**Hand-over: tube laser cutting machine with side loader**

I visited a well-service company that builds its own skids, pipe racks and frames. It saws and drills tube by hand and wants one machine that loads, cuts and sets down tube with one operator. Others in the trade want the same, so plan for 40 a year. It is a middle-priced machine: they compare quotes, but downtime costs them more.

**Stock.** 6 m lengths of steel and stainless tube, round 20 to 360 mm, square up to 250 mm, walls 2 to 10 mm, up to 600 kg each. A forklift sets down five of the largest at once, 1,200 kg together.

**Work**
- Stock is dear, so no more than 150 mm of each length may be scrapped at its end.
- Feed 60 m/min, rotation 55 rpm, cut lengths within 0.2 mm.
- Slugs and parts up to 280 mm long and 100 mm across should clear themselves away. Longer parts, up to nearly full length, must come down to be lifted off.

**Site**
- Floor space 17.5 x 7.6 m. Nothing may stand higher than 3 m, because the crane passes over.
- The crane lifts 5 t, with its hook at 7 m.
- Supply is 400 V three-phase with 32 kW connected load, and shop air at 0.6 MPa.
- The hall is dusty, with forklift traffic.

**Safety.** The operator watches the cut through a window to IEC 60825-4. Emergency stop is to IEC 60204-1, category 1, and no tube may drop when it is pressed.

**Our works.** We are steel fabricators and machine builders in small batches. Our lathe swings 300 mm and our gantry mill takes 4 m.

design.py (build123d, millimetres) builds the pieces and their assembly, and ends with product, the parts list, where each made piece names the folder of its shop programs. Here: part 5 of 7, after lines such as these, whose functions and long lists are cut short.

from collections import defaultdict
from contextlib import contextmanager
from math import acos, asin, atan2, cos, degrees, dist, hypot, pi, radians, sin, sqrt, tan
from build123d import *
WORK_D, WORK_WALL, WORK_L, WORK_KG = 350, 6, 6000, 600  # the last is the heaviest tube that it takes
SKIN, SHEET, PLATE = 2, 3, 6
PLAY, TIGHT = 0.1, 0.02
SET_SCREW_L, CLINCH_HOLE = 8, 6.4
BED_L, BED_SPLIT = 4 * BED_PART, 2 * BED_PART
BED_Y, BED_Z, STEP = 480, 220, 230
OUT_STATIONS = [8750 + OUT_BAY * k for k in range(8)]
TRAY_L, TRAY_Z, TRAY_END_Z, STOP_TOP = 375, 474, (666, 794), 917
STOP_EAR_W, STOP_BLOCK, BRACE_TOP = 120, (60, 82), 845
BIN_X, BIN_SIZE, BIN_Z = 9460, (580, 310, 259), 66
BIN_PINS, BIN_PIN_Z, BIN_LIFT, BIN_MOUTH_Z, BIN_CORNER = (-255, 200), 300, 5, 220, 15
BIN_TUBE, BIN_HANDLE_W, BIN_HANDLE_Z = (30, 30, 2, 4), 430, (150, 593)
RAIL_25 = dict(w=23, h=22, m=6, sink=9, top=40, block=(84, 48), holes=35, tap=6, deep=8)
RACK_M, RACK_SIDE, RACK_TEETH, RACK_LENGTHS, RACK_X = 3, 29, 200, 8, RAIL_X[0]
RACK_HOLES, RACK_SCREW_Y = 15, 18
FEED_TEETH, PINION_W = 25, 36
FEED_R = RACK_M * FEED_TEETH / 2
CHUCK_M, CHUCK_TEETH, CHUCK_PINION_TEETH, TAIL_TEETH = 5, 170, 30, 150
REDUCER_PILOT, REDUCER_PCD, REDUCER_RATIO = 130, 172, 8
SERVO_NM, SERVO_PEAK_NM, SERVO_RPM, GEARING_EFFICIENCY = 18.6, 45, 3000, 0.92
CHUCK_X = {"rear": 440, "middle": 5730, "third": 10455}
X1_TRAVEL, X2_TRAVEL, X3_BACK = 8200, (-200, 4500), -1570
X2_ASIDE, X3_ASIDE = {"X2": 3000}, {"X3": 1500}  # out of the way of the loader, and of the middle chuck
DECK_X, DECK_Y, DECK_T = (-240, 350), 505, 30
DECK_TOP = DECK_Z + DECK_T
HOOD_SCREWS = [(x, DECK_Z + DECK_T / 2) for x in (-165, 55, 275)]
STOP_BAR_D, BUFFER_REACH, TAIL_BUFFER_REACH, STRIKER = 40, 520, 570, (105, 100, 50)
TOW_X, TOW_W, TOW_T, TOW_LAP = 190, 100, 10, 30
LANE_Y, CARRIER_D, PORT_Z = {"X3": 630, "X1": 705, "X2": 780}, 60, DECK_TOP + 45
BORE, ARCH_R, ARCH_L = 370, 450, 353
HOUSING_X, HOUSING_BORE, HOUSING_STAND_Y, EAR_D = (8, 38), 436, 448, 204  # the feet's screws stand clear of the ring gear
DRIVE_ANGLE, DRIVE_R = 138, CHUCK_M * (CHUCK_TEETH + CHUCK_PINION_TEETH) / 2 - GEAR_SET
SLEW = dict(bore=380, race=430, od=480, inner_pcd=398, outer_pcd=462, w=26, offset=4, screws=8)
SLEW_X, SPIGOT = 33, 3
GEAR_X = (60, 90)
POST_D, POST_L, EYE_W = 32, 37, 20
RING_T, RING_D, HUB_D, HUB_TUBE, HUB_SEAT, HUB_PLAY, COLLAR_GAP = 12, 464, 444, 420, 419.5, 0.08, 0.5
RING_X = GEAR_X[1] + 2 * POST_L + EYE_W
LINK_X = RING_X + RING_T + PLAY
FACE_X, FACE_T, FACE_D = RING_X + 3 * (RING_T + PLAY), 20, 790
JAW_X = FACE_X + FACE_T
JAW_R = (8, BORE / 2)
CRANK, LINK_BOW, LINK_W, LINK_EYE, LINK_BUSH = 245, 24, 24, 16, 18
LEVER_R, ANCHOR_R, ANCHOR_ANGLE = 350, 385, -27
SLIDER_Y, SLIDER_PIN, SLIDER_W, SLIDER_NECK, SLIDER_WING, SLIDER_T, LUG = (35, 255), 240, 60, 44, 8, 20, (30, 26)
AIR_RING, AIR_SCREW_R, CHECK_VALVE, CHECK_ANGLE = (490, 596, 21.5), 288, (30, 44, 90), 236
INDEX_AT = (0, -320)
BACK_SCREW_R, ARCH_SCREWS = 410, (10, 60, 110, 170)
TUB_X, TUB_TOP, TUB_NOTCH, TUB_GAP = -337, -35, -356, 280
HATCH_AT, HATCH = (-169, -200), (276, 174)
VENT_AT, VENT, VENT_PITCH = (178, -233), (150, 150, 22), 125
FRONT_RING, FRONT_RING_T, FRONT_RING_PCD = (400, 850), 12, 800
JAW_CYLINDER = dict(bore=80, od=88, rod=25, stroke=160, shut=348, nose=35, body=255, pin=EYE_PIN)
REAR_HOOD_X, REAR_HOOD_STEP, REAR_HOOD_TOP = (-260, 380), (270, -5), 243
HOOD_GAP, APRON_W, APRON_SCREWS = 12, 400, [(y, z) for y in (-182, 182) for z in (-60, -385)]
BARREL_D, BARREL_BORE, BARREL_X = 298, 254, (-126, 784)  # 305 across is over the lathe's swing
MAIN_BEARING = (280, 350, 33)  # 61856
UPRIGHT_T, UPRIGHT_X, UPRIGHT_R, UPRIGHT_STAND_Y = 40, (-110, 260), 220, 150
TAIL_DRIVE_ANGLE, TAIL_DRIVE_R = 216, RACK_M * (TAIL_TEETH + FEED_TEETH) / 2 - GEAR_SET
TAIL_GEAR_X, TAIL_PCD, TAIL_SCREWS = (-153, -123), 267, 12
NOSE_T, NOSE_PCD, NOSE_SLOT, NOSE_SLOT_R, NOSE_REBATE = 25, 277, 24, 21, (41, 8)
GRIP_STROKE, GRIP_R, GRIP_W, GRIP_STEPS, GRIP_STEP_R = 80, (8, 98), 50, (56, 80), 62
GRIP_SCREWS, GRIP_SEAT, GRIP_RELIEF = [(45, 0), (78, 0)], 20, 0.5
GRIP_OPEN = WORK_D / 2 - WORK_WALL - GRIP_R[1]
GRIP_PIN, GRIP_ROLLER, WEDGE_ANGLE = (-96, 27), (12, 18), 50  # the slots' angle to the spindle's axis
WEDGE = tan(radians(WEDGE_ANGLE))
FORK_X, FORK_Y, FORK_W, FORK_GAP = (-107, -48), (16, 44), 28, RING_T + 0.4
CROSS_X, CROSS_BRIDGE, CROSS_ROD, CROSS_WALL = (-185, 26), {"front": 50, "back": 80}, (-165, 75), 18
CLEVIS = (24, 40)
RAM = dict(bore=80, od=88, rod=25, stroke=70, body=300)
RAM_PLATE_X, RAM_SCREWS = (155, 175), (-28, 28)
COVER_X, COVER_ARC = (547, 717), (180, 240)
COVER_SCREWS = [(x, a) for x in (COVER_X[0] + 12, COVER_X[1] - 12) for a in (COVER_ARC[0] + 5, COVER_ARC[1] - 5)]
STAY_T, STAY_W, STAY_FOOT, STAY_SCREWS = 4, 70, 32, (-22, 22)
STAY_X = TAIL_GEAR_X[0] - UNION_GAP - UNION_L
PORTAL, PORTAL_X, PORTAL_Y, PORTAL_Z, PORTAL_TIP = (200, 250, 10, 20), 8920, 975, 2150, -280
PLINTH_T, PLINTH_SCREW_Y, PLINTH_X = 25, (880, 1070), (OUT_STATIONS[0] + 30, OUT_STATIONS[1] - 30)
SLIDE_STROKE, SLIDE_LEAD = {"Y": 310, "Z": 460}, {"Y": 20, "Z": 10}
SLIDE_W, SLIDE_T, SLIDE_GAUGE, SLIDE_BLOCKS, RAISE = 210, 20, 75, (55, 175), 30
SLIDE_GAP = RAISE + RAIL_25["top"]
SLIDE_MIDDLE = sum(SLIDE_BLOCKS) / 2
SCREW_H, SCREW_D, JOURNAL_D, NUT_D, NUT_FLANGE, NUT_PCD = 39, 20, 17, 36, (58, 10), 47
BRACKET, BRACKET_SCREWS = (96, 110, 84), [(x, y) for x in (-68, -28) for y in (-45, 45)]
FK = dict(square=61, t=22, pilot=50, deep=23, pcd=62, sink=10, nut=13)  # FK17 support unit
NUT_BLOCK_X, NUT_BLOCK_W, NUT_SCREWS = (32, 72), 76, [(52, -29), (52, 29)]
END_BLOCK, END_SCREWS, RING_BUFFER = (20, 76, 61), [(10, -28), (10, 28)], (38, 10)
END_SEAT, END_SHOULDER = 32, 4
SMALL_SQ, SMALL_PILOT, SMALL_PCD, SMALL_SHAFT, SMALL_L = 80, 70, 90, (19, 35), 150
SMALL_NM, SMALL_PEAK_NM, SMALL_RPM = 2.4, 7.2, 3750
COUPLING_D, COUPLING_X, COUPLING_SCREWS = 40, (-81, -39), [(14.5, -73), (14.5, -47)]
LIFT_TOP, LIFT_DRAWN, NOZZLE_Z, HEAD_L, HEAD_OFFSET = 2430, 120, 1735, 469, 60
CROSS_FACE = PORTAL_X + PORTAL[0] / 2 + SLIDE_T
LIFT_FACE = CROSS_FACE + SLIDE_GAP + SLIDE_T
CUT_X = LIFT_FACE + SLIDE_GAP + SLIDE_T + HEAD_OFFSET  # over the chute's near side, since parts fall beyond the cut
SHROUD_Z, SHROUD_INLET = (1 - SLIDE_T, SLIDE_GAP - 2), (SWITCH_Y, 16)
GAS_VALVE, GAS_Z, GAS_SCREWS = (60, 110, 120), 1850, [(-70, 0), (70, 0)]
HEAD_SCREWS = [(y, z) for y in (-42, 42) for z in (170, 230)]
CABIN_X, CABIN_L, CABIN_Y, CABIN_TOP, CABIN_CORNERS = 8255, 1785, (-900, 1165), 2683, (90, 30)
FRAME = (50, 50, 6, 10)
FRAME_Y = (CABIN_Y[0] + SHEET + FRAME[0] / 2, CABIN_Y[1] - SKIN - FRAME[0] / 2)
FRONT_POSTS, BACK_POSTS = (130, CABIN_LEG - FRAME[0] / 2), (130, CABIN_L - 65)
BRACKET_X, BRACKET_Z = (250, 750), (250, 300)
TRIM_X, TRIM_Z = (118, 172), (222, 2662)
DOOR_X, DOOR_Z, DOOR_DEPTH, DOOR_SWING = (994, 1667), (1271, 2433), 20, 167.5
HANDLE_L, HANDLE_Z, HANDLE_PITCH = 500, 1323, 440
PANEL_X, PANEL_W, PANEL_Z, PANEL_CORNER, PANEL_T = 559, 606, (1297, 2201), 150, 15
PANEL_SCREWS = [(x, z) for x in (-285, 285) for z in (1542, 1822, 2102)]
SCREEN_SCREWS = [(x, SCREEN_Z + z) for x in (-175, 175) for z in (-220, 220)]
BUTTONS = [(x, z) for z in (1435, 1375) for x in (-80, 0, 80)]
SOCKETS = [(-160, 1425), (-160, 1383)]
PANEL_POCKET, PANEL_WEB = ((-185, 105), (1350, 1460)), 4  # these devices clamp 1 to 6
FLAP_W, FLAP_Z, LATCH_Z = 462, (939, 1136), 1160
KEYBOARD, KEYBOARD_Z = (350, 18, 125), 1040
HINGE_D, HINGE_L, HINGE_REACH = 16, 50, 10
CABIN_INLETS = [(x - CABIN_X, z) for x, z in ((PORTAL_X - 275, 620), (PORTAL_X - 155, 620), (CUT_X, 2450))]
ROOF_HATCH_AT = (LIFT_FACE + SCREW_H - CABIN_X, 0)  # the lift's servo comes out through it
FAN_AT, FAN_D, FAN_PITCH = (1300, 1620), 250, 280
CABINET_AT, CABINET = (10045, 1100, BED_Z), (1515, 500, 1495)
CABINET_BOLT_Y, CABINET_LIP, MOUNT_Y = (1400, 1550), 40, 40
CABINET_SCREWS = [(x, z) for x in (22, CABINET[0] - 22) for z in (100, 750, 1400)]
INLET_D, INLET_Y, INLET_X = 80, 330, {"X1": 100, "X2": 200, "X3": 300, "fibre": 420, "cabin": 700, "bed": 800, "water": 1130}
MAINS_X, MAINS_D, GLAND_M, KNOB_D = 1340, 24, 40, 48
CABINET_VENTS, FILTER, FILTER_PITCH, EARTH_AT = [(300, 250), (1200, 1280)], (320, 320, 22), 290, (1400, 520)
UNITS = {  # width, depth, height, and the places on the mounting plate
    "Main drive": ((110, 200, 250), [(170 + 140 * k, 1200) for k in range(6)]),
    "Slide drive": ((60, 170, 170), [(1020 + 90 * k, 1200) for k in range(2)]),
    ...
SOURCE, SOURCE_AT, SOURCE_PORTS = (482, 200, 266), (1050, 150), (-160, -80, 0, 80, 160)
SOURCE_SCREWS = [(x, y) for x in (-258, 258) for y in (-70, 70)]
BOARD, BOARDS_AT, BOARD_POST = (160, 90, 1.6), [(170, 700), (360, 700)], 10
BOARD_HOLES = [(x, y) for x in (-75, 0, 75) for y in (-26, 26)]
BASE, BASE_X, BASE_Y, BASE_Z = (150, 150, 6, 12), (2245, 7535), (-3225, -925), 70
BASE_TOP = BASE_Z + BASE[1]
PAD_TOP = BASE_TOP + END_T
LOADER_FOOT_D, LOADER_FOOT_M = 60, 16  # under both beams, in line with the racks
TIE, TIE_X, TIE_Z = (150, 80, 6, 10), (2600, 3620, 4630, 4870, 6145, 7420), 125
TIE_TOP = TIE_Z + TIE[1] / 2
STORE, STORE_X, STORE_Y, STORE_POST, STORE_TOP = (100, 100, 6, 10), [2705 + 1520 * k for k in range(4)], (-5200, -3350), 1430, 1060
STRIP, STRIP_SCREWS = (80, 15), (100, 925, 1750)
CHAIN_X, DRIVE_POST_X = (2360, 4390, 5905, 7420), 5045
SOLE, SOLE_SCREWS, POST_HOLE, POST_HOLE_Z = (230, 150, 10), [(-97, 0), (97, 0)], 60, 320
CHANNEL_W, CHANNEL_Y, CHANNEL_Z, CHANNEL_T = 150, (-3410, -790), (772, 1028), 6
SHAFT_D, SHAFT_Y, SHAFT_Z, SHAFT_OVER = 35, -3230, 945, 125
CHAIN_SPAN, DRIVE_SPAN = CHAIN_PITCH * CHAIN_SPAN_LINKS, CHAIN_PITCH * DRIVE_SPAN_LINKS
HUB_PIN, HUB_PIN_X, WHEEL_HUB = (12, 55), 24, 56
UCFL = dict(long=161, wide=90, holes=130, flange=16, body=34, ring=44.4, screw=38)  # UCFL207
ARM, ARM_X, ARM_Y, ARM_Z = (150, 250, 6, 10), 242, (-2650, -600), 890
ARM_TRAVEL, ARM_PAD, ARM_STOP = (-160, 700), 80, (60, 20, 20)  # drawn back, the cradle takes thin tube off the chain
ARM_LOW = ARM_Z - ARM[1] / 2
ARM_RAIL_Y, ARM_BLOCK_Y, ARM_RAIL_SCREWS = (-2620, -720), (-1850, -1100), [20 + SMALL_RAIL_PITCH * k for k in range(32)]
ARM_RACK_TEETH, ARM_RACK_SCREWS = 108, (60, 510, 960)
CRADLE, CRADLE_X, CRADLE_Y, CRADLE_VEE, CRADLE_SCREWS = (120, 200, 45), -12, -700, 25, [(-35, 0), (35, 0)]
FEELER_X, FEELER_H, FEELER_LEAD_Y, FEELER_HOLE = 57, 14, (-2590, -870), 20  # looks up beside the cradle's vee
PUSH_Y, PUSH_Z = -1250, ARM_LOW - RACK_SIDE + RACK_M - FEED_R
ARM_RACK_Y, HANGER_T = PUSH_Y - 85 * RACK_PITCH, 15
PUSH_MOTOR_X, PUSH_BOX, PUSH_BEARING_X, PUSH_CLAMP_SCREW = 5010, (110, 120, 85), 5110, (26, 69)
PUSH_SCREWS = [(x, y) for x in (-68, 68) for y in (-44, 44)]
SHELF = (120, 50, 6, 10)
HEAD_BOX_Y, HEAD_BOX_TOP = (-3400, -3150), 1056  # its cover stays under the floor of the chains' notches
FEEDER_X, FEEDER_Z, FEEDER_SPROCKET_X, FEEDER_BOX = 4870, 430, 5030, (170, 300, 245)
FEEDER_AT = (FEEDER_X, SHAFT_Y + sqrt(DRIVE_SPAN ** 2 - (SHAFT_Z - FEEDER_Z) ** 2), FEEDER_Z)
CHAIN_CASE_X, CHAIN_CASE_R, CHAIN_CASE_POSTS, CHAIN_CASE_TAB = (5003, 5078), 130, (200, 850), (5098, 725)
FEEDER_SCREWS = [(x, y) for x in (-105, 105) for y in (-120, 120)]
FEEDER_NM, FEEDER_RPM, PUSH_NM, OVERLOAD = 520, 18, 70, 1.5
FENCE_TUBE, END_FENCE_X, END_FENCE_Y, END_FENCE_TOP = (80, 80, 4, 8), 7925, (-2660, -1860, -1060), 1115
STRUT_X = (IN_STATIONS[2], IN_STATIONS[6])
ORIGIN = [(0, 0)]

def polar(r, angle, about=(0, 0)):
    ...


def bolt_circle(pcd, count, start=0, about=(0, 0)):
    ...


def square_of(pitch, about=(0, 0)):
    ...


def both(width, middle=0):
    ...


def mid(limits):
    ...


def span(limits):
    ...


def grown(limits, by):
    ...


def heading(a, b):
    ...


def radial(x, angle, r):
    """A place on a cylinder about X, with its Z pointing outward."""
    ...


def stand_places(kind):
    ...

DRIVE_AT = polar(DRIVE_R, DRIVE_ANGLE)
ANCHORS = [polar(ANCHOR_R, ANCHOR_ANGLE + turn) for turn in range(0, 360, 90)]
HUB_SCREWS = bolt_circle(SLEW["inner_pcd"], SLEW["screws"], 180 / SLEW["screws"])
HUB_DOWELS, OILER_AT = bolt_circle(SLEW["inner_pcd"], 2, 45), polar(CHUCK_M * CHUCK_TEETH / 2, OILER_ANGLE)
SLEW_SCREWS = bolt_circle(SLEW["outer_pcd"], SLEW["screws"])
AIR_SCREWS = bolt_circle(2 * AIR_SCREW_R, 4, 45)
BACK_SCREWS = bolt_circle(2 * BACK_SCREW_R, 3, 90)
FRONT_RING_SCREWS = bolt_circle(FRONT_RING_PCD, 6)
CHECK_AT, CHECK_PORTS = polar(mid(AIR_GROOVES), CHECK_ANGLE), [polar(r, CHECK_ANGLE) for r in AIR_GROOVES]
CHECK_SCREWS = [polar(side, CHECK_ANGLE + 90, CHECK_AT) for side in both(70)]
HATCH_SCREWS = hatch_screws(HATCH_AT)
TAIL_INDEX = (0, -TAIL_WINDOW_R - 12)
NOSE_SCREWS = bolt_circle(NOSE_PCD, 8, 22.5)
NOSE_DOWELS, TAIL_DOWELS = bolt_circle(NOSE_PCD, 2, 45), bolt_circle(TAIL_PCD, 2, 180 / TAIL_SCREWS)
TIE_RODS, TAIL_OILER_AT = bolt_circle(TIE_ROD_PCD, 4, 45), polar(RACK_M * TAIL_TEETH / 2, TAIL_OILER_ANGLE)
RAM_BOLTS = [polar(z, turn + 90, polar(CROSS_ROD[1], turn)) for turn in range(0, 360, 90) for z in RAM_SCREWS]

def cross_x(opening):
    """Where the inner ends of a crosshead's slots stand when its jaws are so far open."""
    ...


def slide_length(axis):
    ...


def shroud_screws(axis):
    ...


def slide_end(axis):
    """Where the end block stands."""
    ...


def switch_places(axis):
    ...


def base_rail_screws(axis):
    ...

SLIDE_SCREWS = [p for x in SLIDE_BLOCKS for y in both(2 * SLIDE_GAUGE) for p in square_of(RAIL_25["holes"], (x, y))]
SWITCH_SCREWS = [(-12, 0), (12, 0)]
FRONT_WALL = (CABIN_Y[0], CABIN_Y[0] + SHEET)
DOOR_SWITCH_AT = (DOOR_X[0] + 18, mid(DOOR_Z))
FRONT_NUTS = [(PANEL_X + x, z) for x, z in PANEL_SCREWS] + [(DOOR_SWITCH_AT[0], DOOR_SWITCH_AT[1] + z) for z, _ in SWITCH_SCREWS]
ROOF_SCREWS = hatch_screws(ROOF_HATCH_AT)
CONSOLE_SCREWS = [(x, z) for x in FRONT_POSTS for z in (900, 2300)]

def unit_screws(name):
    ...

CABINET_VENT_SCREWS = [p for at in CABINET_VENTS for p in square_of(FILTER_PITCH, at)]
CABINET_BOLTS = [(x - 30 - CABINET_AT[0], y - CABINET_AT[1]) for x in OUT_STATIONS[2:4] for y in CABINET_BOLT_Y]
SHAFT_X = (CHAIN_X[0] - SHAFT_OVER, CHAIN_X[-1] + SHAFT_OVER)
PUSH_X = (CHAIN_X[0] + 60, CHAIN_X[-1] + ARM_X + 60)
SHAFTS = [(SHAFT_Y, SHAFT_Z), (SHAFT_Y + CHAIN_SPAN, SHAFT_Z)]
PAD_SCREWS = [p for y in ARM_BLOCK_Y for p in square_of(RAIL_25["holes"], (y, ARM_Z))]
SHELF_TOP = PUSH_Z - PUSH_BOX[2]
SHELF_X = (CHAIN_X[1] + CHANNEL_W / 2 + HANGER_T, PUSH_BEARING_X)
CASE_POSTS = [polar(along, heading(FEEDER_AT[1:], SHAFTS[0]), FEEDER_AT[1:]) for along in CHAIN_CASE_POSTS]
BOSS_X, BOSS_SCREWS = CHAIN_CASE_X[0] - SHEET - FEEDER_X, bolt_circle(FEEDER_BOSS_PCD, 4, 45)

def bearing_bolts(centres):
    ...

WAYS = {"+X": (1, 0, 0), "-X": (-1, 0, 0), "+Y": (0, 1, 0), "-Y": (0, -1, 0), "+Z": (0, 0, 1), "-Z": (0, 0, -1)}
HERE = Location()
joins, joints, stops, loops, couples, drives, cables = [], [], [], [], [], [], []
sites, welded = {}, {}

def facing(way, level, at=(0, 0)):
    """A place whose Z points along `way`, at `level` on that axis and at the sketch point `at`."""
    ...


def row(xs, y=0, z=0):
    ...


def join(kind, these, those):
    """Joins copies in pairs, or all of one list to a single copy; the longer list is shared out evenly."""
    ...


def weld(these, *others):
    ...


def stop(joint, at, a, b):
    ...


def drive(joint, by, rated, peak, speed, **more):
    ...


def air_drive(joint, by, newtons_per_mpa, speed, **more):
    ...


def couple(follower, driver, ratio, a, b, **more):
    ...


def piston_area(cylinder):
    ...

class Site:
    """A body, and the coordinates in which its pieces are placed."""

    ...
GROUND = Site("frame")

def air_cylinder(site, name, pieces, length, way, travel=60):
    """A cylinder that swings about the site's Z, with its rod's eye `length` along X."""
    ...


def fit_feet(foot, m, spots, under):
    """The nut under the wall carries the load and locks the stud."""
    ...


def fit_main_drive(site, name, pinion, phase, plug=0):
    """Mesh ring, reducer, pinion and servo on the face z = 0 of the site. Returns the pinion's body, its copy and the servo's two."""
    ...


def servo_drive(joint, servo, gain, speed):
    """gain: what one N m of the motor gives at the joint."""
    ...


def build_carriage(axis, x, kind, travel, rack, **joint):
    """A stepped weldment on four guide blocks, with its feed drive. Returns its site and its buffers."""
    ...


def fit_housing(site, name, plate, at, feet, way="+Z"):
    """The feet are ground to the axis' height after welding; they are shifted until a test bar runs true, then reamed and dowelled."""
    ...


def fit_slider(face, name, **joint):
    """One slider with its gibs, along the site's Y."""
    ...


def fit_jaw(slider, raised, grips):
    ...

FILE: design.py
def build_through_chuck(site, axis, name):
    """Two cylinders turn each ring, whose links draw a pair of jaws to the centre: 2 kN a jaw on the smallest tube, 3.7 kN on the largest."""
    rotor = site.joint("hinge", axis, "+X", (SLEW_X + SLEW["w"] / 2, 0, 0))
    fit_housing(site, f"{name} housing", "Chuck housing", HERE, stand_places("through"))
    site.step(site.add("Chuck bearing outer", Pos(SLEW_X, 0, 0)) + rotor.add("Chuck bearing inner", Pos(SLEW_X, 0, 0)), "+X")
    site.screws("Screw M8x35", "+X", SLEW_X + SLEW["w"] - 9, SLEW_SCREWS)
    site.put("Air seal ring", Pos(HOUSING_X[1], 0, 0), "+X")
    site.screws("Screw M6x25", "+X", HOUSING_X[1] + AIR_RING[2] - 7.5, AIR_SCREWS, 50)
    pin = (WORK_D / 2 + SLIDER_PIN, 0)
    angle = degrees(acos(pin[0] / (2 * CRANK)))
    crank, eye, anchor = polar(CRANK, angle), polar(LEVER_R, angle), ANCHORS[0]
    travel = [r - WORK_D / 2 for r in JAW_R]
    link_front = LINK_X + RING_T + PLAY
    with rotor.bench(f"{name} rotor", "+X"):
        faceplate = rotor.put("Faceplate", Pos(FACE_X, 0, 0))
        jaws = [fit_slider(rotor.at(Rot(90 * k, 0, 0)), f"{name} jaw {k + 1}", **({"range": travel} if k < 2 else {})) for k in range(4)]
        rings = []
        for pair, (ring_x, post) in enumerate(((link_front, "Long post"), (RING_X, "Short post"))):
            ring = rotor.at(Rot(90 * pair, 0, 0)).joint("hinge", f"{name} ring {pair + 1}", "+X", (ring_x + RING_T / 2, 0, 0))
            rings.append(ring)
            with ring.bench(ring.body, "-X", 200):
                plate = ring.put("Jaw ring", Pos(ring_x, 0, 0) * Rot(angle, 0, 0))
                for turn in (0, 180):
                    weld(ring.put(post, Rot(turn, 0, 0) * Pos(RING_X - POST_L, *eye), "-X"), plate)
                for k in (pair, pair + 2):
                    side = rotor.at(Rot(90 * k, 0, 0))
                    link = jaws[k].beside(side).joint("hinge", f"{name} link {k + 1}", "+X", (LINK_X + RING_T / 2, *pin))
                    way, seat = ("+X", LINK_X - PLAY) if pair else ("-X", link_front)
                    eyes = link.at(Pos(LINK_X, *crank) * Rot(-angle, 0, 0))
                    with eyes.bench(link.body, way, 100):
                        bow = eyes.put("Jaw link")
                        join("press", eyes.put("Link bush", [facing("+X", 0, (y, 0)) for y in (0, CRANK)], "+X", 20), bow)
                    ring.beside(side).screws("Link pin", way, seat, [crank])
                    link.loop(ring, "+X", (LINK_X + RING_T / 2, *crank))
            for k in (pair, pair + 2):
                jaws[k].screws("Link pin", "-X", link_front - JAW_X, [(SLIDER_PIN, 0)])
            if not pair:
                rotor.put("Ring spacer", Pos(LINK_X, 0, 0), "-X")
        with rotor.bench(f"{name} hub", "-X", 200):
            hub = weld(rotor.put("Rotor hub"), rotor.put("Hub collar", Pos(RING_X - COLLAR_GAP, 0, 0), "+X"))
        rotor.screws("Screw M8x35", "+X", JAW_X, HUB_SCREWS)
        rotor.dowels("Dowel 8x40", "+X", JAW_X, HUB_DOWELS, faceplate, hub)
        for k in (0, 2, 1, 3):
            fit_jaw(jaws[k], k % 2, name == "third")
        for k, jaw in enumerate(jaws):
            side = rotor.at(Rot(90 * k, 0, 0))
            ring = rings[k % 2].beside(side)
            with side.bench(f"{jaw.body} cylinder", "-X", 150):
                mount = side.at(facing("+X", GEAR_X[1] + POST_L + EYE_W / 2, anchor) * Rot(0, 0, heading(anchor, eye)))
                rod, cylinder = air_cylinder(mount, jaw.body, ("Jaw cylinder", "Jaw rod"), dist(anchor, eye), "+Z")
                side.put("Short post", Pos(GEAR_X[1], *anchor), "-X")
                side.screws("Eye pin", "+X", GEAR_X[1] + POST_L, [anchor])
            ring.screws("Eye pin", "-X", RING_X - POST_L, [eye])
            rod.loop(ring, "+Z")
            if k < 2:
                arm = LEVER_R * ANCHOR_R * sin(radians(angle - ANCHOR_ANGLE)) / dist(anchor, eye)
                air_drive(jaw.body, cylinder, piston_area(JAW_CYLINDER) * arm / crank[1], 100)
        with rotor.bench(f"{name} gear", "-X", 100):
            gear = rotor.put("Ring gear")
            rotor.put("Check valve", Pos(GEAR_X[1], *CHECK_AT) * Rot(CHECK_ANGLE, 0, 0), "+X")
            rotor.screws("Screw M6x45", "+X", GEAR_X[1] + CHECK_VALVE[0], CHECK_SCREWS)
        rotor.screws("Screw M12x45", "-X", GEAR_X[0], ANCHORS)
        rotor.dowels("Dowel 8x40", "-X", GEAR_X[0] + SPIGOT + 1, HUB_DOWELS, gear, hub)
    rotor.screws("Screw M8x60", "-X", SLEW_X + SLEW["offset"] + 9, HUB_SCREWS)
    site.put("Chuck back", Pos(HOUSING_X[0], 0, 0), "-X", 20)
    site.screws("Cover screw M6x12", "-X", HOUSING_X[0] - SKIN, BACK_SCREWS)
    site.put("Index sensor", facing("-X", HOUSING_X[0], INDEX_AT), "-X", 60)
    site.put("Lubricator", facing("-X", HOUSING_X[0], OILER_AT), "-X", 60)
    ratio = CHUCK_TEETH / CHUCK_PINION_TEETH
    phase = DRIVE_ANGLE * (1 + ratio) + 180 + 180 / CHUCK_PINION_TEETH
    output, pinion, servo = fit_main_drive(site.at(facing("+X", HOUSING_X[0], DRIVE_AT)), axis, "Chuck pinion", phase, 0 if name == "middle" else 90)
    couple(output, rotor, -ratio, pinion, gear)
    servo_drive(axis, servo, REDUCER_RATIO * ratio, 6 * SERVO_RPM / REDUCER_RATIO / ratio)
    with site.bench(f"{name} tub", "-X", 750):
        end = site.put("Tub end", Pos(TUB_X, 0, 0))
        sides = weld(site.put("Tub front", way="+X") + site.put("Tub back", way="+X"), end)
        site.press_in("Clinch nut", sides[:1], "+Y", -DECK_Y, HATCH_SCREWS + square_of(VENT_PITCH, VENT_AT))
    fix_hood(site, sides[1:])
    wall = -DECK_Y - SKIN
    site.put("Hatch", facing("-Y", wall, HATCH_AT), "-Y")
    site.screws("Cover screw M5x8", "-Y", wall - SKIN, HATCH_SCREWS)
    site.put("Vent", Pos(VENT_AT[0], wall, VENT_AT[1]), "-Y")
    site.screws("Screw M5x10", "-Y", wall - 6, square_of(VENT_PITCH, VENT_AT))
    with site.bench(f"{name} arch", "+X", 900):
        arch = site.put("Arch")
        front = weld(site.put("Chuck front", Pos(ARCH_L, 0, 0), "+X"), arch)
        site.press_in("Clinch nut", front, "-X", ARCH_L - SKIN, FRONT_RING_SCREWS)
        case = weld(site.put("Pinion case", way=(0, *polar(1, DRIVE_ANGLE))), arch)
        weld(site.put("Pinion lid", way=(0, *polar(1, DRIVE_ANGLE))), case, arch)
    for turn in ARCH_SCREWS:
        site.at(radial(mid(HOUSING_X), turn, ARCH_R)).screws("Cover screw M6x12", "+Z", 0)
    site.put("Front ring", Pos(ARCH_L, 0, 0), "+X")
    site.screws("Cover screw M5x16", "+X", ARCH_L + FRONT_RING_T, FRONT_RING_SCREWS)


def fix_hood(site, back):
    site.press_in("Grommet", back, "+Y", DECK_Y + SKIN, [(TOW_X, PORT_Z)])
    for way, y in zip(("-Y", "+Y"), both(2 * (DECK_Y + SKIN))):
        site.screws("Cover screw M6x12", way, y, HOOD_SCREWS)

def build_nose(spindle):
    """Two cylinders move each crosshead, whose wedge slots slide a pair of jaws: 4.8 kN a jaw at any opening, 2.9 kN after friction."""
    nose, cross = BARREL_X[1], cross_x(GRIP_OPEN)
    plate = spindle.put("Nose plate", Pos(nose, 0, 0))
    sides = [spindle.at(Rot(90 * k, 0, 0)) for k in range(4)]
    travel, inward = [-GRIP_OPEN, GRIP_STROKE - GRIP_OPEN], (*polar(1, -WEDGE_ANGLE), 0)
    jaws, sliders, heads, wedges = [], [], [], []
    for k, side in enumerate(sides):
        jaw = side.at(Pos(nose, GRIP_OPEN, 0)).joint("slide", f"rear jaw {k + 1}", "+Y", **({"range": travel} if k < 2 else {}))
        sliders.append(jaw.put("Grip slider", way="+Y"))
        jaw.put("Grip jaw", Pos(NOSE_T + PLAY, 0, 0), "+X")
        jaw.put("Screw M10x35", [facing("+X", NOSE_T + PLAY + GRIP_SEAT, p) for p in GRIP_SCREWS], "+X")
        jaws.append(jaw)
    for k, piece in enumerate(("Front crosshead", "Back crosshead")):
        heads.append(sides[k].joint("slide", f"crosshead {k + 1}", "+X", (cross, 0, 0)))
        wedges.append(heads[k].put(piece, Pos(cross, 0, 0), "-X", 220))
    for k, (side, jaw) in enumerate(zip(sides, jaws)):
        head, rod_end = heads[k % 2].beside(side), (cross + CROSS_ROD[0], CROSS_ROD[1])
        roller = jaw.put("Grip roller", Pos(*GRIP_PIN, 0), [tuple(40 * v for v in inward), (0, 0, 20)])
        jaw.dowels("Dowel 12x28", "+Z", FORK_W / 2, [GRIP_PIN], sliders[k])
        head.loop(jaw, "+Z", (nose + GRIP_PIN[0], GRIP_PIN[1] + GRIP_OPEN, 0), type="slot", along=head.way(inward))
        ram = side.step(side.add("Grip cylinder", Pos(RAM_PLATE_X[1], CROSS_ROD[1], 0)) + head.add("Grip rod", Pos(*rod_end, 0)), "-X")
        head.put("Screw M12x40", facing("+Z", CLEVIS[1] / 2, rod_end), travel=CLEVIS[1] + 1)
        if k < 2:
            tandem = 2 * piston_area(RAM) - pi * RAM["rod"] ** 2 / 4
            air_drive(jaw.body, ram, 2 * tandem / WEDGE, 100)
            for end in travel:
                stop(jaw.body, end, roller, wedges[k])
    spindle.put("Tie rod", [Pos(0, *p) for p in TIE_RODS], "-X", 20)
    spindle.screws("Screw M10x35", "+X", nose + NOSE_T - 11, TIE_RODS)
    spindle.put("Cylinder plate", way="-X")
    spindle.screws("Screw M10x35", "-X", RAM_PLATE_X[0], TIE_RODS)
    spindle.screws("Screw M8x35", "-X", RAM_PLATE_X[0], RAM_BOLTS)
    return plate


def build_rear_chuck(site):
    spindle = site.joint("hinge", "A1", "+X", (mid(UPRIGHT_X), 0, 0))
    feet = stand_places("rear")

    def bearing(x, way, housing):
        rings = site.step(site.add("Spindle bearing outer", facing("+X", x)) + spindle.add("Spindle bearing inner", facing("+X", x)), way, 60)
        join("press", rings[:1], housing)
        return rings[1:]

    inner = bearing(UPRIGHT_X[0], "-X", fit_housing(site, "tail upright", "Tail upright", Pos(UPRIGHT_X[0], 0, 0), feet[:2]))
    site.put("Index sensor", facing("+X", UPRIGHT_X[0] + UPRIGHT_T, TAIL_INDEX), "+X", 60)
    site.put("Lubricator", facing("+X", UPRIGHT_X[0] + UPRIGHT_T, TAIL_OILER_AT), "+X", 60)
    mount = site.at(Rot(TAIL_DRIVE_ANGLE - 180, 0, 0) * facing("-X", UPRIGHT_X[0] + UPRIGHT_T, (-TAIL_DRIVE_R, 0)) * Rot(0, 0, 45))
    output, pinion, servo = fit_main_drive(mount, "A1", "Feed pinion", 180 / FEED_TEETH - 45, 180)
    inner += bearing(UPRIGHT_X[1] + UPRIGHT_T - MAIN_BEARING[2], "+X", fit_housing(site, "nose upright", "Nose upright", Pos(UPRIGHT_X[1], 0, 0), feet[2:], "+X"))
    barrel = spindle.put("Barrel", way="+X", travel=450)
    join("press", inner, barrel)
    with spindle.bench("nose", "+X", 700):  # its hoses hang out of the open tail, to be plugged on to the union
        nose = build_nose(spindle)
    spindle.screws("Screw M8x35", "+X", BARREL_X[1] + NOSE_T - 9, NOSE_SCREWS)
    spindle.dowels("Dowel 8x40", "+X", BARREL_X[1] + NOSE_T, NOSE_DOWELS, nose, barrel)
    spindle.put("Tail spacer", facing("+X", TAIL_GEAR_X[1]), "-X")
    gear = spindle.put("Tail gear", way="-X")
    spindle.screws("Screw M6x40", "-X", TAIL_GEAR_X[0], bolt_circle(TAIL_PCD, TAIL_SCREWS))
    spindle.dowels("Dowel 6x40", "-X", TAIL_GEAR_X[0], TAIL_DOWELS, gear, barrel)
    ratio = TAIL_TEETH / FEED_TEETH
    couple(output, spindle, ratio, pinion, gear)
    servo_drive("A1", servo, REDUCER_RATIO * ratio, 6 * SERVO_RPM / REDUCER_RATIO / ratio)
    stay = site.at(Pos(STAY_X, 0, 0))
    stay.step(stay.add("Rotary union") + spindle.beside(stay).add("Union spindle"), "-X")
    stay.put("Union stay", way="-X")
    stay.screws("Screw M6x16", "+Z", DECK_TOP + STAY_T, [(STAY_FOOT, y) for y in STAY_SCREWS])
    stay.screws("Cover screw M6x12", "-X", -STAY_T, [(y, 0) for y in STAY_SCREWS])
    spindle.put("Barrel cover", way=(0, *polar(1, mid(COVER_ARC))))
    for x, turn in COVER_SCREWS:
        spindle.at(radial(x, turn, BARREL_D / 2 + SKIN)).screws("Cover screw M5x8", "+Z", 0)
    with site.bench("rear hood", travel=750):
        shell = site.put("Rear hood")
        ends = weld(site.put("Rear hood back", Pos(REAR_HOOD_X[0], 0, 0), "-X") + site.put("Rear hood front", Pos(REAR_HOOD_X[1] - SKIN, 0, 0), "+X"), shell)
        site.press_in("Clinch nut", ends[1:], "-X", REAR_HOOD_X[1] - SKIN, APRON_SCREWS)
    fix_hood(site, shell)
    site.put("Rear hood apron", Pos(REAR_HOOD_X[1], 0, 0), [(200, 0, 0), (0, 0, -70), (400, 0, 0)])
    site.screws("Cover screw M5x8", "+X", REAR_HOOD_X[1] + SKIN, APRON_SCREWS)


def build_chucks(rack):
    """The carriages come on from the left end, the farthest first. The third chuck can pass under the head, to cut the tube's tail."""
    left = -TRAY_L - (CHUCK_X["rear"] + DECK_X[0] - TAIL_BUFFER_REACH)
    right = BED_L - STOP_BLOCK[0] - (CHUCK_X["third"] + DECK_X[1] + BUFFER_REACH)
    head_up = {"Z": LIFT_DRAWN}
    site, buffers = build_carriage("X3", CHUCK_X["third"], "through", [X3_BACK, right], rack, after=head_up)
    stop("X3", right, buffers[0], welded["right stop"])
    build_through_chuck(site, "A3", "third")
    site, buffers = build_carriage("X2", CHUCK_X["middle"], "through", list(X2_TRAVEL), rack, after={**head_up, **X3_ASIDE})
    build_through_chuck(site, "A2", "middle")
    site, buffers = build_carriage("X1", CHUCK_X["rear"], "rear", [left, X1_TRAVEL], rack, after={**head_up, **X3_ASIDE, "X2": X2_TRAVEL[1]})
    stop("X1", left, buffers[1], welded["left stop"])
    build_rear_chuck(site)


def build_slide(site, axis, word, drawn):
    """Rails, ball screw and servo on a base; `drawn` is how far the slide stands from its motor's end."""
    stroke, lead, end = SLIDE_STROKE[axis], SLIDE_LEAD[axis], slide_end(axis)
    slide = site.at(Pos(drawn, 0, 0)).joint("slide", axis, "-X", (SLIDE_MIDDLE, 0, SCREW_H), range=[drawn - stroke, drawn])
    line = site.at(Pos(0, 0, SCREW_H))
    spindle = line.joint("hinge", f"{axis} screw", "+X")
    gauge = both(2 * SLIDE_GAUGE)
    site.put(f"{word} riser", [Pos(0, y, 0) for y in gauge])
    site.put(f"{word} rail", [Pos(0, y, RAISE) for y in gauge])
    site.screws("Screw M6x60", "+Z", RAISE + RAIL_25["h"] - RAIL_25["sink"], base_rail_screws(axis))
    site.put("Limit switch", [Pos(x, y, 0) for x, y in switch_places(axis)])
    site.screws("Screw M5x40", "+Z", 30, [(x + u, y + v) for x, y in switch_places(axis) for u, v in SWITCH_SCREWS])
    for x in SLIDE_BLOCKS:
        slide.put("Small block", [Pos(x, y, RAISE) for y in gauge], "+X", stroke + 250)
    site.put("Motor bracket")
    site.screws("Screw M8x100", "+Z", BRACKET[2], BRACKET_SCREWS)
    with site.bench(f"{axis} ball screw", "+X", 100):
        screw, nut = spindle.add(f"{word} screw"), slide.add(f"{word} nut", Pos(0, 0, SCREW_H))
        site.step(screw + nut)
        nut_block = slide.put("Nut block", way="-X", travel=300)
        slide.screws("Screw M5x20", "+X", NUT_BLOCK_X[1] + NUT_FLANGE[1], bolt_circle(NUT_PCD, 4, 45, (0, SCREW_H)))
        near = line.put("Buffer ring", Pos(FK["t"], 0, 0), "-X")
        join("glue", near, site.step(line.add("Screw support") + spindle.add("Screw support ring"), "-X")[:1])
        spindle.put("Lock nut", facing("-X", -FK["deep"]), "-X")
        hub = spindle.at(facing("+X", 0) * Rot(0, 0, 180))
        coupling = hub.put("Coupling", way="-Z")
    line.screws("Screw M6x25", "+X", FK["t"] - FK["sink"], bolt_circle(FK["pcd"], 4, 45))
    with site.bench(f"{axis} end block", "+X", 60):
        end_block = site.put("End block", Pos(end, 0, 0))
        far = line.put("Buffer ring", Pos(end - RING_BUFFER[1], 0, 0), "-X")
    site.screws("Screw M8x80", "+Z", END_BLOCK[2], [(end + x, y) for x, y in END_SCREWS])
    rings = site.step(line.add("End bearing outer", facing("+X", end + END_SHOULDER)) + spindle.add("End bearing inner", facing("+X", end + END_SHOULDER)), "+X", 30)
    flange = facing("+X", -BRACKET[0]) * Rot(0, 0, 180)
    servo = site.step(line.add("Slide servo", flange) + spindle.add("Slide servo rotor", flange), "-X", 40)
    line.screws("Screw M6x20", "-X", -BRACKET[0] - 9, bolt_circle(SMALL_PCD, 4, 45))
    hub.screws("Screw M4x12", "-Y", -4, COUPLING_SCREWS, BRACKET[2] - SCREW_H)
    with site.bench(f"{axis} shroud", travel=100):
        wall = site.put("Shroud end", Pos(slide_length(axis) + SKIN, 0, 0))
        weld(site.put(f"{word} shroud", [Pos(0, y, 0) for y in both(SLIDE_W + SKIN)], "-X"), wall)
    for way, edge in zip(("-Y", "+Y"), both(SLIDE_W + 2 * SKIN)):
        site.screws("Cover screw M5x16", way, edge, shroud_screws(axis))
    site.press_in("Small grommet", wall, "+X", slide_length(axis) + 2 * SKIN, [SHROUD_INLET])
    join("glue", far, end_block)
    join("press", rings, end_block + screw)
    join("clamp", coupling, screw + servo[1:])
    couple(spindle, slide, 360 / lead, screw, nut, unit=True)
    stop(axis, drawn, nut_block, near)
    stop(axis, drawn - stroke, nut, far)
    gain = 2000 * pi / lead * GEARING_EFFICIENCY
    drive(axis, servo, SMALL_NM * gain, SMALL_PEAK_NM * gain, SMALL_RPM * lead / 60, brake=True)
    sites[f"{axis} plug"] = line.at(flange * Pos(0, -0.72 * SMALL_SQ, SMALL_SQ / 8 - SMALL_L + 25))
    sites[f"{axis} base"] = site
    return slide


def fix_slide_plate(slide):
    slide.screws("Screw M6x20", "+Z", SLIDE_GAP + SLIDE_T - 7, SLIDE_SCREWS)
    slide.screws("Screw M8x25", "+Z", SLIDE_GAP + SLIDE_T - 9, NUT_SCREWS)


def build_portal():
    """A column behind the cable trough carries the head's two slides over the tube."""
    half = SLIDE_STROKE["Y"] / 2
    base = GROUND.at(Plane((CROSS_FACE, SLIDE_MIDDLE + half, PORTAL_Z), WAYS["-Y"], WAYS["+X"]).location)
    floor = BED_Z + PLINTH_T
    with GROUND.bench("portal"):
        feet = GROUND.put("Plinth foot", row(OUT_STATIONS[:2], PORTAL_Y, BED_Z))
        plinth = weld(GROUND.put("Plinth", Pos(PLINTH_X[0], PORTAL_Y, floor + PORTAL[0] / 2) * Rot(90, 0, 0)), feet)
        column = weld(GROUND.put("Column", Pos(PORTAL_X, PORTAL_Y, floor + PORTAL[0])), plinth)
        beam = weld(GROUND.put("Portal beam", Pos(PORTAL_X, 0, PORTAL_Z)), column)
        weld(base.put("Cross base"), beam)
    GROUND.screws("Screw M10x35", "+Z", floor, [(x, y) for x in OUT_STATIONS[:2] for y in PLINTH_SCREW_Y])
    valve = sites["gas"] = GROUND.at(Pos(PORTAL_X + PORTAL[0] / 2, PORTAL_Y, GAS_Z))
    valve.put("Gas valve", way="+X")
    valve.screws("Screw M6x16", "+X", PLATE, GAS_SCREWS)
    cross = build_slide(base, "Y", "Cross", half)
    saddle = Site("Y", Plane((LIFT_FACE, 0, LIFT_TOP), WAYS["-Z"], WAYS["+X"]).location)
    saddle.put("Lift base")
    fix_slide_plate(cross)
    lift = build_slide(saddle, "Z", "Lift", LIFT_DRAWN)
    lift.put("Head plate", Pos(0, 0, SLIDE_GAP))
    fix_slide_plate(lift)
    head = sites["head"] = Site("Z", Pos(CUT_X, 0, NOZZLE_Z - LIFT_DRAWN))
    head.step(head.add("Cutting head") + head.add("Nozzle"), "+X")
    head.screws("Screw M6x40", "+X", 20 - HEAD_OFFSET, HEAD_SCREWS)


def hang(site, moving, at, turn, wall, leaf, way):
    """A weld-on friction hinge between a wall and a leaf."""
    halves = site.step(site.add("Hinge leaf", at) + moving.add("Hinge knuckle", at * Rot(0, 0, turn)), way, 30)
    weld(halves, wall + leaf)
    return halves


def build_cabin():
    site = GROUND.at(Pos(CABIN_X, 0, 0))
    (front, back), inside, under_roof = CABIN_Y, FRONT_WALL[1], CABIN_TOP - FRAME[1] / 2
    door_axis = (DOOR_X[1] + HINGE_REACH, front - HINGE_REACH)
    flap_axis = (inside + HINGE_REACH, FLAP_Z[0] + HINGE_REACH + SHEET)
    door = site.joint("hinge", "door", "+Z", (*door_axis, mid(DOOR_Z)), range=[0, DOOR_SWING], holds_by=["Hinge leaf-1", "Hinge knuckle-1"])
    flap = site.joint("hinge", "flap", "+X", (PANEL_X, *flap_axis), range=[0, 90], holds_by=["Hinge leaf-3", "Hinge knuckle-3"])
    with site.bench("cabin", travel=2600):
        sills = site.put("Front sill", Pos(mid(FRONT_POSTS), FRAME_Y[0], BRACKET_Z[1] + FRAME[1] / 2)) + site.put("Back sill", Pos(mid(BACK_POSTS), FRAME_Y[1], BED_Z + FRAME[1] / 2))
        posts = weld(site.put("Console post", row(FRONT_POSTS, FRAME_Y[0], BED_Z), "-Y") + site.put("Cabin post", row(BACK_POSTS, FRAME_Y[1], BED_Z), "+Y"), sills)
        rails = weld(site.put("Cabin rail", [Pos(mid(BACK_POSTS), y, under_roof) for y in FRAME_Y]), posts)
        joists = weld(site.put("Cabin joist", row(BACK_POSTS, mid(FRAME_Y), under_roof)), rails[:1], rails[1:])
        wall = weld(site.put("Cabin front", way="-Y", travel=200), posts[:2], rails[:1])
        rear = weld(site.put("Cabin back", Pos(0, back, 0), "+Y"), posts[2:], rails[1:])
        site.press_in("Clinch nut", rear, "-Y", back - SKIN, square_of(FAN_PITCH, FAN_AT))
        site.press_in("Grommet", rear, "+Y", back, CABIN_INLETS)
        sides = weld(site.put("Cabin side", way="-X") + site.put("Cabin side", Pos(CABIN_L - SKIN, 0, 0), "+X"), wall, rear)
        roof = weld(site.put("Cabin roof", Pos(0, 0, CABIN_TOP)), wall, rear, sides, joists)
        site.press_in("Clinch nut", roof, "-Z", CABIN_TOP, ROOF_SCREWS)
        site.press_in("Clinch nut", wall, "+Y", inside, FRONT_NUTS)
        switch = site.at(facing("-Y", front, DOOR_SWITCH_AT) * Rot(0, 0, 90))
        switch.put("Door switch")
        switch.screws("Screw M5x12", "+Z", 7, SWITCH_SCREWS)
        leaf = door.at(facing("+Y", front - DOOR_DEPTH, (mid(DOOR_X), mid(DOOR_Z))))
        with leaf.bench("door leaf", "-Z", 100):
            frame = leaf.put("Door")
            join("glue", leaf.put("Pane", Pos(0, 0, SKIN)) + door.beside(switch).put("Door magnet", Pos(0, 0, DOOR_DEPTH - SKIN), "-Z"), frame)
        for z in grown(DOOR_Z, -180):
            hang(site, door, Pos(*door_axis, z), 90, wall, frame, "-Y")
        lid = flap.put("Keyboard flap", Pos(PANEL_X, 0, 0), "-Y")
        for way, x in zip(("+X", "-X"), both(FLAP_W, PANEL_X)):
            hang(site, flap, facing(way, x, flap_axis) * Rot(0, 0, 90), 0, wall, lid, "+Y")
        catch = weld(site.put("Flap stop", Pos(PANEL_X + FLAP_W / 2 - 25, inside, FLAP_Z[1]), "+Y"), wall)
        handle = leaf.put("Door handle", Pos(0, mid(DOOR_Z) - HANDLE_Z, 0), "-Z")
        leaf.screws("Cover screw M6x12", "+Z", SKIN, [(x, mid(DOOR_Z) - HANDLE_Z) for x in both(HANDLE_PITCH)])
        join("glue", flap.put("Keyboard", Pos(PANEL_X, inside, KEYBOARD_Z), "+Y"), lid)
        join("glue", site.put("Trim strip", Pos(mid(TRIM_X), front, 0), "-Y"), wall)
        panel = site.at(Pos(PANEL_X, front, 0))
        panel.put("Operator panel", way="-Y")
        panel.screws("Screw M5x20", "-Y", -PANEL_T, PANEL_SCREWS)
        panel.put("Screen", way="+Y")
        panel.screws("Screw M5x10", "+Y", SHEET, SCREEN_SCREWS)
        for piece, points in (("Button", BUTTONS[:-1]), ("Stop button", BUTTONS[-1:]), ("Socket", SOCKETS)):
            panel.screws(piece, "-Y", -PANEL_T, points)
        panel.screws("Button nut", "+Y", PANEL_WEB - PANEL_T, BUTTONS + SOCKETS)
        panel.screws("Key switch", "-Y", 0, [(0, LATCH_Z)])
        panel.screws("Button nut", "+Y", SHEET, [(0, LATCH_Z)])
        site.put("Console back", Pos(0, inside + FRAME[1], 0), "+Y")
        site.screws("Cover screw M5x8", "+Y", inside + FRAME[1] + SKIN, CONSOLE_SCREWS)
    site.screws("Screw M10x20", "+Z", BRACKET_Z[1] + FRAME[2], [(x, FRAME_Y[0]) for x in BRACKET_X])
    GROUND.screws("Screw M10x16", "+Z", BED_Z + FRAME[2], [(x, FRAME_Y[1]) for x in OUT_STATIONS[:2]])
    site.put("Hatch", Pos(*ROOF_HATCH_AT, CABIN_TOP + SKIN))
    site.screws("Cover screw M5x8", "+Z", CABIN_TOP + 2 * SKIN, ROOF_SCREWS)
    site.put("Fume fan", Pos(FAN_AT[0], back, FAN_AT[1]), "+Y")
    site.screws("Cover screw M5x8", "+Y", back + SHEET, square_of(FAN_PITCH, FAN_AT))
    stop("door", 0, frame, wall)
    stop("door", DOOR_SWING, handle, wall)
    stop("flap", 0, lid, catch)
    stop("flap", 90, lid, wall)
    tub = GROUND.at(Pos(BIN_X, -BED_Y, 0))
    pins = tub.screws("Link pin", "-Y", 0, [(x, BIN_PIN_Z) for x in BIN_PINS])
    with tub.bench("scrap bin", [(0, 0, BIN_LIFT), (0, -500, 0)]):
        box, handle_y = tub.put("Scrap bin", Pos(0, 0, BIN_Z)), -BIN_SIZE[1] - BIN_TUBE[0] / 2
        inside = [both(side - 2 * SHEET - BIN_CORNER) for side in BIN_SIZE[:2]]
        weld(tub.put("Bin corner", [Pos(x, y - BIN_SIZE[1] / 2, BIN_Z) for x in inside[0] for y in inside[1]], travel=300), box)
        stiles = weld(tub.put("Bin stile", row(both(BIN_HANDLE_W - BIN_TUBE[0]), handle_y, BIN_HANDLE_Z[0]), "-Y"), box)
        weld(tub.put("Bin grip", Pos(0, handle_y, BIN_HANDLE_Z[1] - BIN_TUBE[1] / 2)), stiles)
    join("rests", box, pins)  # it hangs behind their heads and leans on the beam


def build_cabinet():
    site = GROUND.at(Pos(*CABINET_AT))
    with site.bench("cabinet", "+Y", 600):
        floor = site.put("Cabinet floor")
        shell = weld(site.put("Cabinet shell"), floor)
        weld(site.put("Mounting plate", way="+Y", travel=600) + site.put("Cabinet roof", Pos(0, 0, CABINET[2])), shell)
        site.press_in("Clinch nut", shell, "-Y", CABINET[1] - SKIN, CABINET_SCREWS)
    site.screws("Screw M10x16", "+Z", PLATE, CABINET_BOLTS)
    source = site.at(Pos(*SOURCE_AT, PLATE))
    source.put("Laser source", way="+Y", travel=500)
    source.screws("Cover screw M6x12", "+Z", PLATE, SOURCE_SCREWS)
    for name, (_, spots) in UNITS.items():
        site.put(name, [Pos(x, MOUNT_Y, z) for x, z in spots], "+Y", 500)
        site.screws("Cover screw M5x8", "+Y", MOUNT_Y + SKIN, unit_screws(name), CABINET[1])
    site.screws("Earth stud", "+Y", MOUNT_Y, [EARTH_AT])
    for n, at in enumerate(BOARDS_AT):
        board = sites[f"board {n}"] = site.at(facing("+Y", MOUNT_Y, at))
        board.screws("Board post", "+Z", 0, BOARD_HOLES)
        board.put("Valve board", Pos(0, 0, BOARD_POST))
        board.screws("Screw M3x6", "+Z", BOARD_POST + BOARD[2], BOARD_HOLES)
    site.press_in("Grommet", floor, "+Z", PLATE, [(x, INLET_Y) for x in INLET_X.values()])
    site.screws("Cable gland", "-Z", 0, [(MAINS_X, INLET_Y)])
    site.screws("Gland nut", "+Z", PLATE, [(MAINS_X, INLET_Y)])
    with site.bench("cabinet cover", "+Y", 100):
        site.press_in("Clinch nut", site.put("Cabinet cover", Pos(0, CABINET[1], 0)), "-Y", CABINET[1], CABINET_VENT_SCREWS)
    site.screws("Cover screw M5x8", "+Y", CABINET[1] + SKIN, CABINET_SCREWS)
    for piece, (x, z) in zip(("Cabinet fan", "Cabinet filter"), CABINET_VENTS):
        site.put(piece, Pos(x, CABINET[1] + SKIN, z) * Rot(0, 0, 180), "+Y")
    site.screws("Screw M5x10", "+Y", CABINET[1] + SKIN + 6, CABINET_VENT_SCREWS)


def weld_loader_base():
    front = GROUND.put("Loader front beam", Pos(BASE_X[0], BASE_Y[0], BASE_TOP - BASE[1] / 2))
    back = GROUND.put("Loader back beam", Pos(BASE_X[0], BASE_Y[1], BASE_TOP - BASE[1] / 2))
    weld(GROUND.put("Sole pad", row([*CHAIN_X, DRIVE_POST_X], BASE_Y[0], BASE_TOP)), front)
    weld(GROUND.put("Sole pad", row(CHAIN_X, BASE_Y[1], BASE_TOP)) + GROUND.put("Strut pad", row(STRUT_X, BASE_Y[1], BASE_TOP)), back)
    ties = weld(GROUND.put("Loader tie", row(TIE_X, mid(BASE_Y), TIE_Z), travel=200), front, back)
    feet = weld(GROUND.put("Fence foot", [Pos(END_FENCE_X, y, TIE_Z) for y in END_FENCE_Y], "+X"), ties[-1:])
    posts = weld(GROUND.put("Fence post", [Pos(END_FENCE_X, y, TIE_TOP) for y in END_FENCE_Y]), feet)
    top = END_FENCE_TOP - FENCE_TUBE[1] / 2
    rail = weld(GROUND.put("Fence rail", Pos(END_FENCE_X, END_FENCE_Y[1], top)), posts)
    weld(GROUND.put("Fence cap", [Pos(END_FENCE_X, y, top) for y in grown(END_FENCE_Y[::2], (FENCE_TUBE[0] + SHEET) / 2)]), rail)
    ducts = GROUND.put("Carrier duct", row([x + ARM_X for x in CHAIN_X], BASE_Y[1] - 95, TIE_TOP))
    weld(ducts[:3], ties[::2])
    weld(ducts[3:], feet)
    weld(GROUND.put("Motor plate", Pos(*FEEDER_AT[:2], TIE_TOP)), ties[3:4])
    start = STORE_Y[0] + STORE[0] / 2
    legs = weld(GROUND.put("Store leg", row(STORE_X, STORE_Y[1], BASE_Z), "-Y"), front)
    lower = weld(GROUND.put("Store tie", row(STORE_X, start, BASE_Z + STORE[1] / 2), "-Y"), legs)
    upper = weld(GROUND.put("Store arm", row(STORE_X, start, STORE_TOP - STORE[1] / 2)), legs)
    posts = weld(GROUND.put("Store post", row(STORE_X, STORE_Y[0], BASE_Z + SHEET), "-Y"), lower, upper)
    weld(GROUND.put("Store cap", row(STORE_X, STORE_Y[0], STORE_POST)), posts)
    weld(GROUND.put("Store cap", row(STORE_X, STORE_Y[0], BASE_Z + SHEET), "-Z"), posts)
    GROUND.put("Wear strip", row(STORE_X, start + 5, STORE_TOP))
    GROUND.screws("Screw M6x16", "+Z", STORE_TOP + STRIP[1] - 7, [(x, start + y) for x in STORE_X for y in STRIP_SCREWS])
    fit_feet("Loader foot", LOADER_FOOT_M, [(x, y) for x in STORE_X for y in BASE_Y], BASE_Z)


def weld_posts(site, post, ys, floor, floor_y):
    soles = site.put("Conveyor sole", [Pos(0, y, PAD_TOP) for y in ys])
    posts = weld(site.put(post, [Pos(0, y, PAD_TOP + SOLE[2]) for y in ys]), soles)
    return weld(site.put(floor, Pos(0, mid(floor_y), CHANNEL_Z[0])), posts)


def weld_conveyor(site, with_shelf):
    wall = CHANNEL_W / 2
    floor = weld_posts(site, "Conveyor post", BASE_Y, "Conveyor floor", CHANNEL_Y)
    sides = weld(site.put("Conveyor left side", Pos(-wall, 0, 0), "-X") + site.put("Conveyor right side", Pos(wall - CHANNEL_T, 0, 0), "+X"), floor)
    weld(site.put("Conveyor nose", Pos(0, CHANNEL_Y[0], mid(CHANNEL_Z)), "-Y"), sides)
    middle = Pos(0, SHAFT_Y + CHAIN_SPAN / 2, CHANNEL_Z[1])
    weld(weld(site.put("Conveyor deck", middle), sides), site.put("Chain guide", middle))
    hanger = weld(site.put("Shaft hanger", Pos(wall, PUSH_Y, PUSH_Z), "+X"), sides[1:])
    if with_shelf:
        shelf = weld(GROUND.put("Shelf", Pos(SHELF_X[0], PUSH_Y, SHELF_TOP - SHELF[1] / 2), "+X"), hanger)
        weld(GROUND.put("Shelf end", Pos(SHELF_X[1], PUSH_Y, PUSH_Z), "+X"), shelf)


def fit_flange_bearings(shaft, screw, faces, beyond=5):
    """faces: (x, way that the bearing looks) along the shaft's site. Returns the inner rings' sites."""
    rings = []
    for x, way in faces:
        seat = shaft.at(Pos(x, 0, 0) * Rot(0, 0, 180 * (way == "-X")))
        housing = GROUND.beside(seat)
        rings.append(seat.at(Rot(90, 0, 0)))
        housing.step(housing.add("Flange bearing") + rings[-1].add("Flange bearing ring"), "+X", 20)
        housing.screws(screw, "+X", UCFL["flange"], bearing_bolts(ORIGIN), beyond)
    return rings


def lock_rings(rings):
    for ring in rings:
        ring.put("Set screw", Pos(UCFL["screw"], 0, SHAFT_D / 2 + SET_SCREW_L), travel=30)


def both_walls(x):
    return list(zip(both(CHANNEL_W, x), ("-X", "+X")))


def pin_hubs(site, shaft, xs, way="+Z"):
    join("press", site.put("Hub pin", [Pos(x + HUB_PIN_X, 0, -HUB_PIN[1] / 2) for x in xs], way, 150), shaft)


def fit_chain_shaft(site, piece, start, boxes, wheels):
    for x in boxes:
        inside = both(CHANNEL_W - 2 * CHANNEL_T - HANGER_T, x - HANGER_T / 2)
        GROUND.beside(site).put("Nut plate", row(inside), "+Y" if x == DRIVE_POST_X else "+Z", 200)
    rings = fit_flange_bearings(site, "Screw M14x40", [face for x in boxes for face in both_walls(x)], 40)
    sprockets = site.put("Sprocket", row(wheels[:4]), travel=200)
    if wheels[4:]:
        sprockets += site.put("Sprocket", row(wheels[4:]), "+Y", 200)
    shaft = site.put(piece, Pos(start, 0, 0), "-X", max(boxes) + 2 * SHAFT_OVER - start)
    lock_rings(rings)
    for x in wheels:
        pin_hubs(site, shaft, [x], [(0, 0, 60), (0, 250, 0)] if x == FEEDER_SPROCKET_X else "+Z")
    return sprockets

def build_transfer_arm(site, name, **joint):
    """Carries a tube from the chain's end to the chuck axis."""
    arm = site.at(Pos(ARM_X, 0, 0)).joint("slide", name, "+Y", (0, PUSH_Y, ARM_Z), **joint)
    wall, rack_x = -ARM[0] / 2, -RACK_SIDE / 2
    pads = site.put("Block pad", [Pos(CHANNEL_W / 2, y, ARM_Z) for y in ARM_BLOCK_Y], "+X")
    with arm.bench(name, [(30, 0, 0), (0, 0, 500)]):
        beam = arm.put("Transfer arm", Pos(0, 0, ARM_Z))
        weld(arm.put("Arm cap", [Pos(0, y, ARM_Z) for y in grown(ARM_Y, SHEET / 2)], travel=300), beam)
        weld(arm.put("Arm drop", Pos(0, ARM_Y[0] + 30, ARM_LOW), "-Z") + arm.put("Rack bar", Pos(rack_x, ARM_RACK_Y, ARM_LOW), "-Z"), beam)
        ends = zip(grown(ARM_BLOCK_Y, (ARM_PAD + ARM_STOP[1]) / 2), reversed(ARM_TRAVEL))
        lugs = weld(arm.put("Arm stop", [Pos(wall, y - end, ARM_Z - 36) for y, end in ends], "-X"), beam)
        arm.put("Arm rail", facing("-X", wall, (ARM_RAIL_Y[0], ARM_Z)), "-X")
        arm.screws("Screw M6x20", "-X", wall - RAIL_25["h"] + RAIL_25["sink"], [(ARM_RAIL_Y[0] + y, ARM_Z) for y in ARM_RAIL_SCREWS])
        site.each("Small block", [facing("-X", ARM_X + wall, (y, ARM_Z)) for y in ARM_BLOCK_Y], "+Y", span(ARM_RAIL_Y))
        rack = arm.put("Arm rack", facing("+X", rack_x, (ARM_RACK_Y, ARM_LOW - RACK_SIDE)), "+X")
        arm.screws("Screw M8x35", "+X", -rack_x - 9, [(ARM_RACK_Y + y, ARM_LOW - RACK_SIDE + RACK_SCREW_Y) for y in ARM_RACK_SCREWS])
        for way, z, y in zip(("-Z", "+Z"), both(ARM[1], ARM_Z), FEELER_LEAD_Y):
            arm.press_in("Small grommet", beam, way, z, [(0, y)])
        cradle = arm.at(Pos(CRADLE_X, CRADLE_Y, ARM_Z + ARM[1] / 2))
        cradle.put("Cradle")
        cradle.screws("Screw M6x20", "+Z", CRADLE[2] - CRADLE_VEE - 7, CRADLE_SCREWS)
        feeler = cradle.at(Pos(FEELER_X - CRADLE_X, 0, 0) * Rot(0, 0, 90))
        feeler.put("Tube sensor")
        feeler.screws("Screw M5x20", "+Z", FEELER_H, SWITCH_SCREWS)
    site.screws("Screw M6x65", "-X", CHANNEL_W / 2 - CHANNEL_T, PAD_SCREWS, CHANNEL_W)
    if joint:
        for end, lug, block_pad in zip(reversed(ARM_TRAVEL), lugs, pads):
            stop(name, end, [lug], [block_pad])
    return arm, rack


def fit_chains():
    chains = GROUND.at(Pos(0, *SHAFTS[0])).joint("hinge", "chains", "-X", (DRIVE_POST_X, 0, 0))
    sprockets = fit_chain_shaft(chains, "Chain shaft", SHAFT_X[0], [*CHAIN_X, DRIVE_POST_X], [*CHAIN_X, FEEDER_SPROCKET_X])
    for k, (x, sprocket) in enumerate(zip(CHAIN_X, sprockets), 1):
        idler = GROUND.at(Pos(x, *SHAFTS[1])).joint("hinge", f"idler {k}", "-X")
        wheel = fit_chain_shaft(idler, "Idler shaft", -SHAFT_OVER, [0], [0])
        chain = GROUND.step(GROUND.add("Conveyor chain", Pos(x, *SHAFTS[0])) + GROUND.add("Cleats", Pos(x, *SHAFTS[0])), "threaded")
        couples.append({"follows": idler.body, "drive": "chains", "between": [*wheel, sprocket], "belt": chain[0]})
    seat = GROUND.at(Pos(*FEEDER_AT))
    output = seat.joint("hinge", "chain motor", "-X")
    with seat.bench("chain drive"):
        motor = seat.step(seat.add("Chain motor") + output.add("Chain motor shaft"))
        GROUND.put("Chain case back", way="+X")
        seat.screws("Screw M8x16", "+X", BOSS_X + SHEET, BOSS_SCREWS)
    seat.screws("Screw M12x40", "+Z", 20 - FEEDER_BOX[2], FEEDER_SCREWS)
    wheel = output.put("Sprocket", Pos(FEEDER_SPROCKET_X - FEEDER_AT[0], 0, 0), "+X")
    pin_hubs(output, motor[1:], [FEEDER_SPROCKET_X - FEEDER_AT[0]])
    chain = GROUND.put("Drive chain", Pos(FEEDER_SPROCKET_X, *SHAFTS[0]) * Rot(heading(SHAFTS[0], FEEDER_AT[1:]), 0, 0), "threaded")
    couples.append({"follows": output.body, "drive": "chains", "between": [*wheel, sprockets[4]], "belt": chain[0]})
    GROUND.put("Case spacer", [facing("+X", CHAIN_CASE_X[0], p) for p in CASE_POSTS], "+X")
    GROUND.screws("Black screw M6x12", "-X", CHAIN_CASE_X[0] - SHEET, CASE_POSTS)
    with GROUND.bench("chain case", "+X", 100):
        weld(GROUND.put("Chain case lid"), GROUND.put("Chain case rim", way="-X"))
    GROUND.screws("Black screw M6x12", "+X", CHAIN_CASE_X[1] + SKIN, CASE_POSTS)
    GROUND.screws("Black screw M6x12", "+Y", HEAD_BOX_Y[1] + SKIN, [CHAIN_CASE_TAB])
    drive("chains", motor, FEEDER_NM, OVERLOAD * FEEDER_NM, 6 * FEEDER_RPM, brake=True)


def fit_transfer(lanes):
    arms = [build_transfer_arm(lane, f"transfer {k}", **({"range": list(ARM_TRAVEL), "after": X2_ASIDE} if k == 1 else {})) for k, lane in enumerate(lanes, 1)]
    line = GROUND.at(Pos(0, PUSH_Y, PUSH_Z))
    pusher = line.joint("hinge", "transfer shaft", "+X", (PUSH_MOTOR_X, 0, 0))
    rings = fit_flange_bearings(pusher, "Screw M14x30", [(x + HANGER_T, "+X") for x in [*(x + CHANNEL_W / 2 for x in CHAIN_X), PUSH_BEARING_X]])
    hub = pusher.at(facing("+X", PUSH_MOTOR_X) * Rot(0, 0, 180))
    motor = line.step(line.add("Transfer motor", Pos(PUSH_MOTOR_X, 0, 0)) + hub.add("Transfer motor hub"))
    line.screws("Screw M6x16", "+Z", 10 - PUSH_BOX[2], [(PUSH_MOTOR_X + x, y) for x, y in PUSH_SCREWS], 2 * PUSH_BOX[2])
    pinions = pusher.put("Transfer pinion", [facing("+X", x + ARM_X) * Rot(0, 0, 90) for x in CHAIN_X], [(0, 0, -15), (0, 150, 0)])
    shaft = pusher.put("Transfer shaft", Pos(PUSH_X[0], 0, 0), "-X", span(PUSH_X) + 100)
    lock_rings(rings)
    hub.screws("Screw M8x25", "-Y", -8, [PUSH_CLAMP_SCREW], 40)
    join("clamp", motor[1:], shaft)
    pin_hubs(pusher, shaft, [x + ARM_X for x in CHAIN_X], [(0, 0, -HUB_PIN[1] - 1.5), (0, 150, 0)])
    couple(pusher, arms[0][0], -degrees(1 / FEED_R), pinions, arms[0][1])
    for (arm, rack), pinion in zip(arms[1:], pinions[1:]):
        couple(arm, pusher, -radians(FEED_R), rack, [pinion])
    drive("transfer 1", motor, PUSH_NM * 1000 / FEED_R, OVERLOAD * PUSH_NM * 1000 / FEED_R, 290)
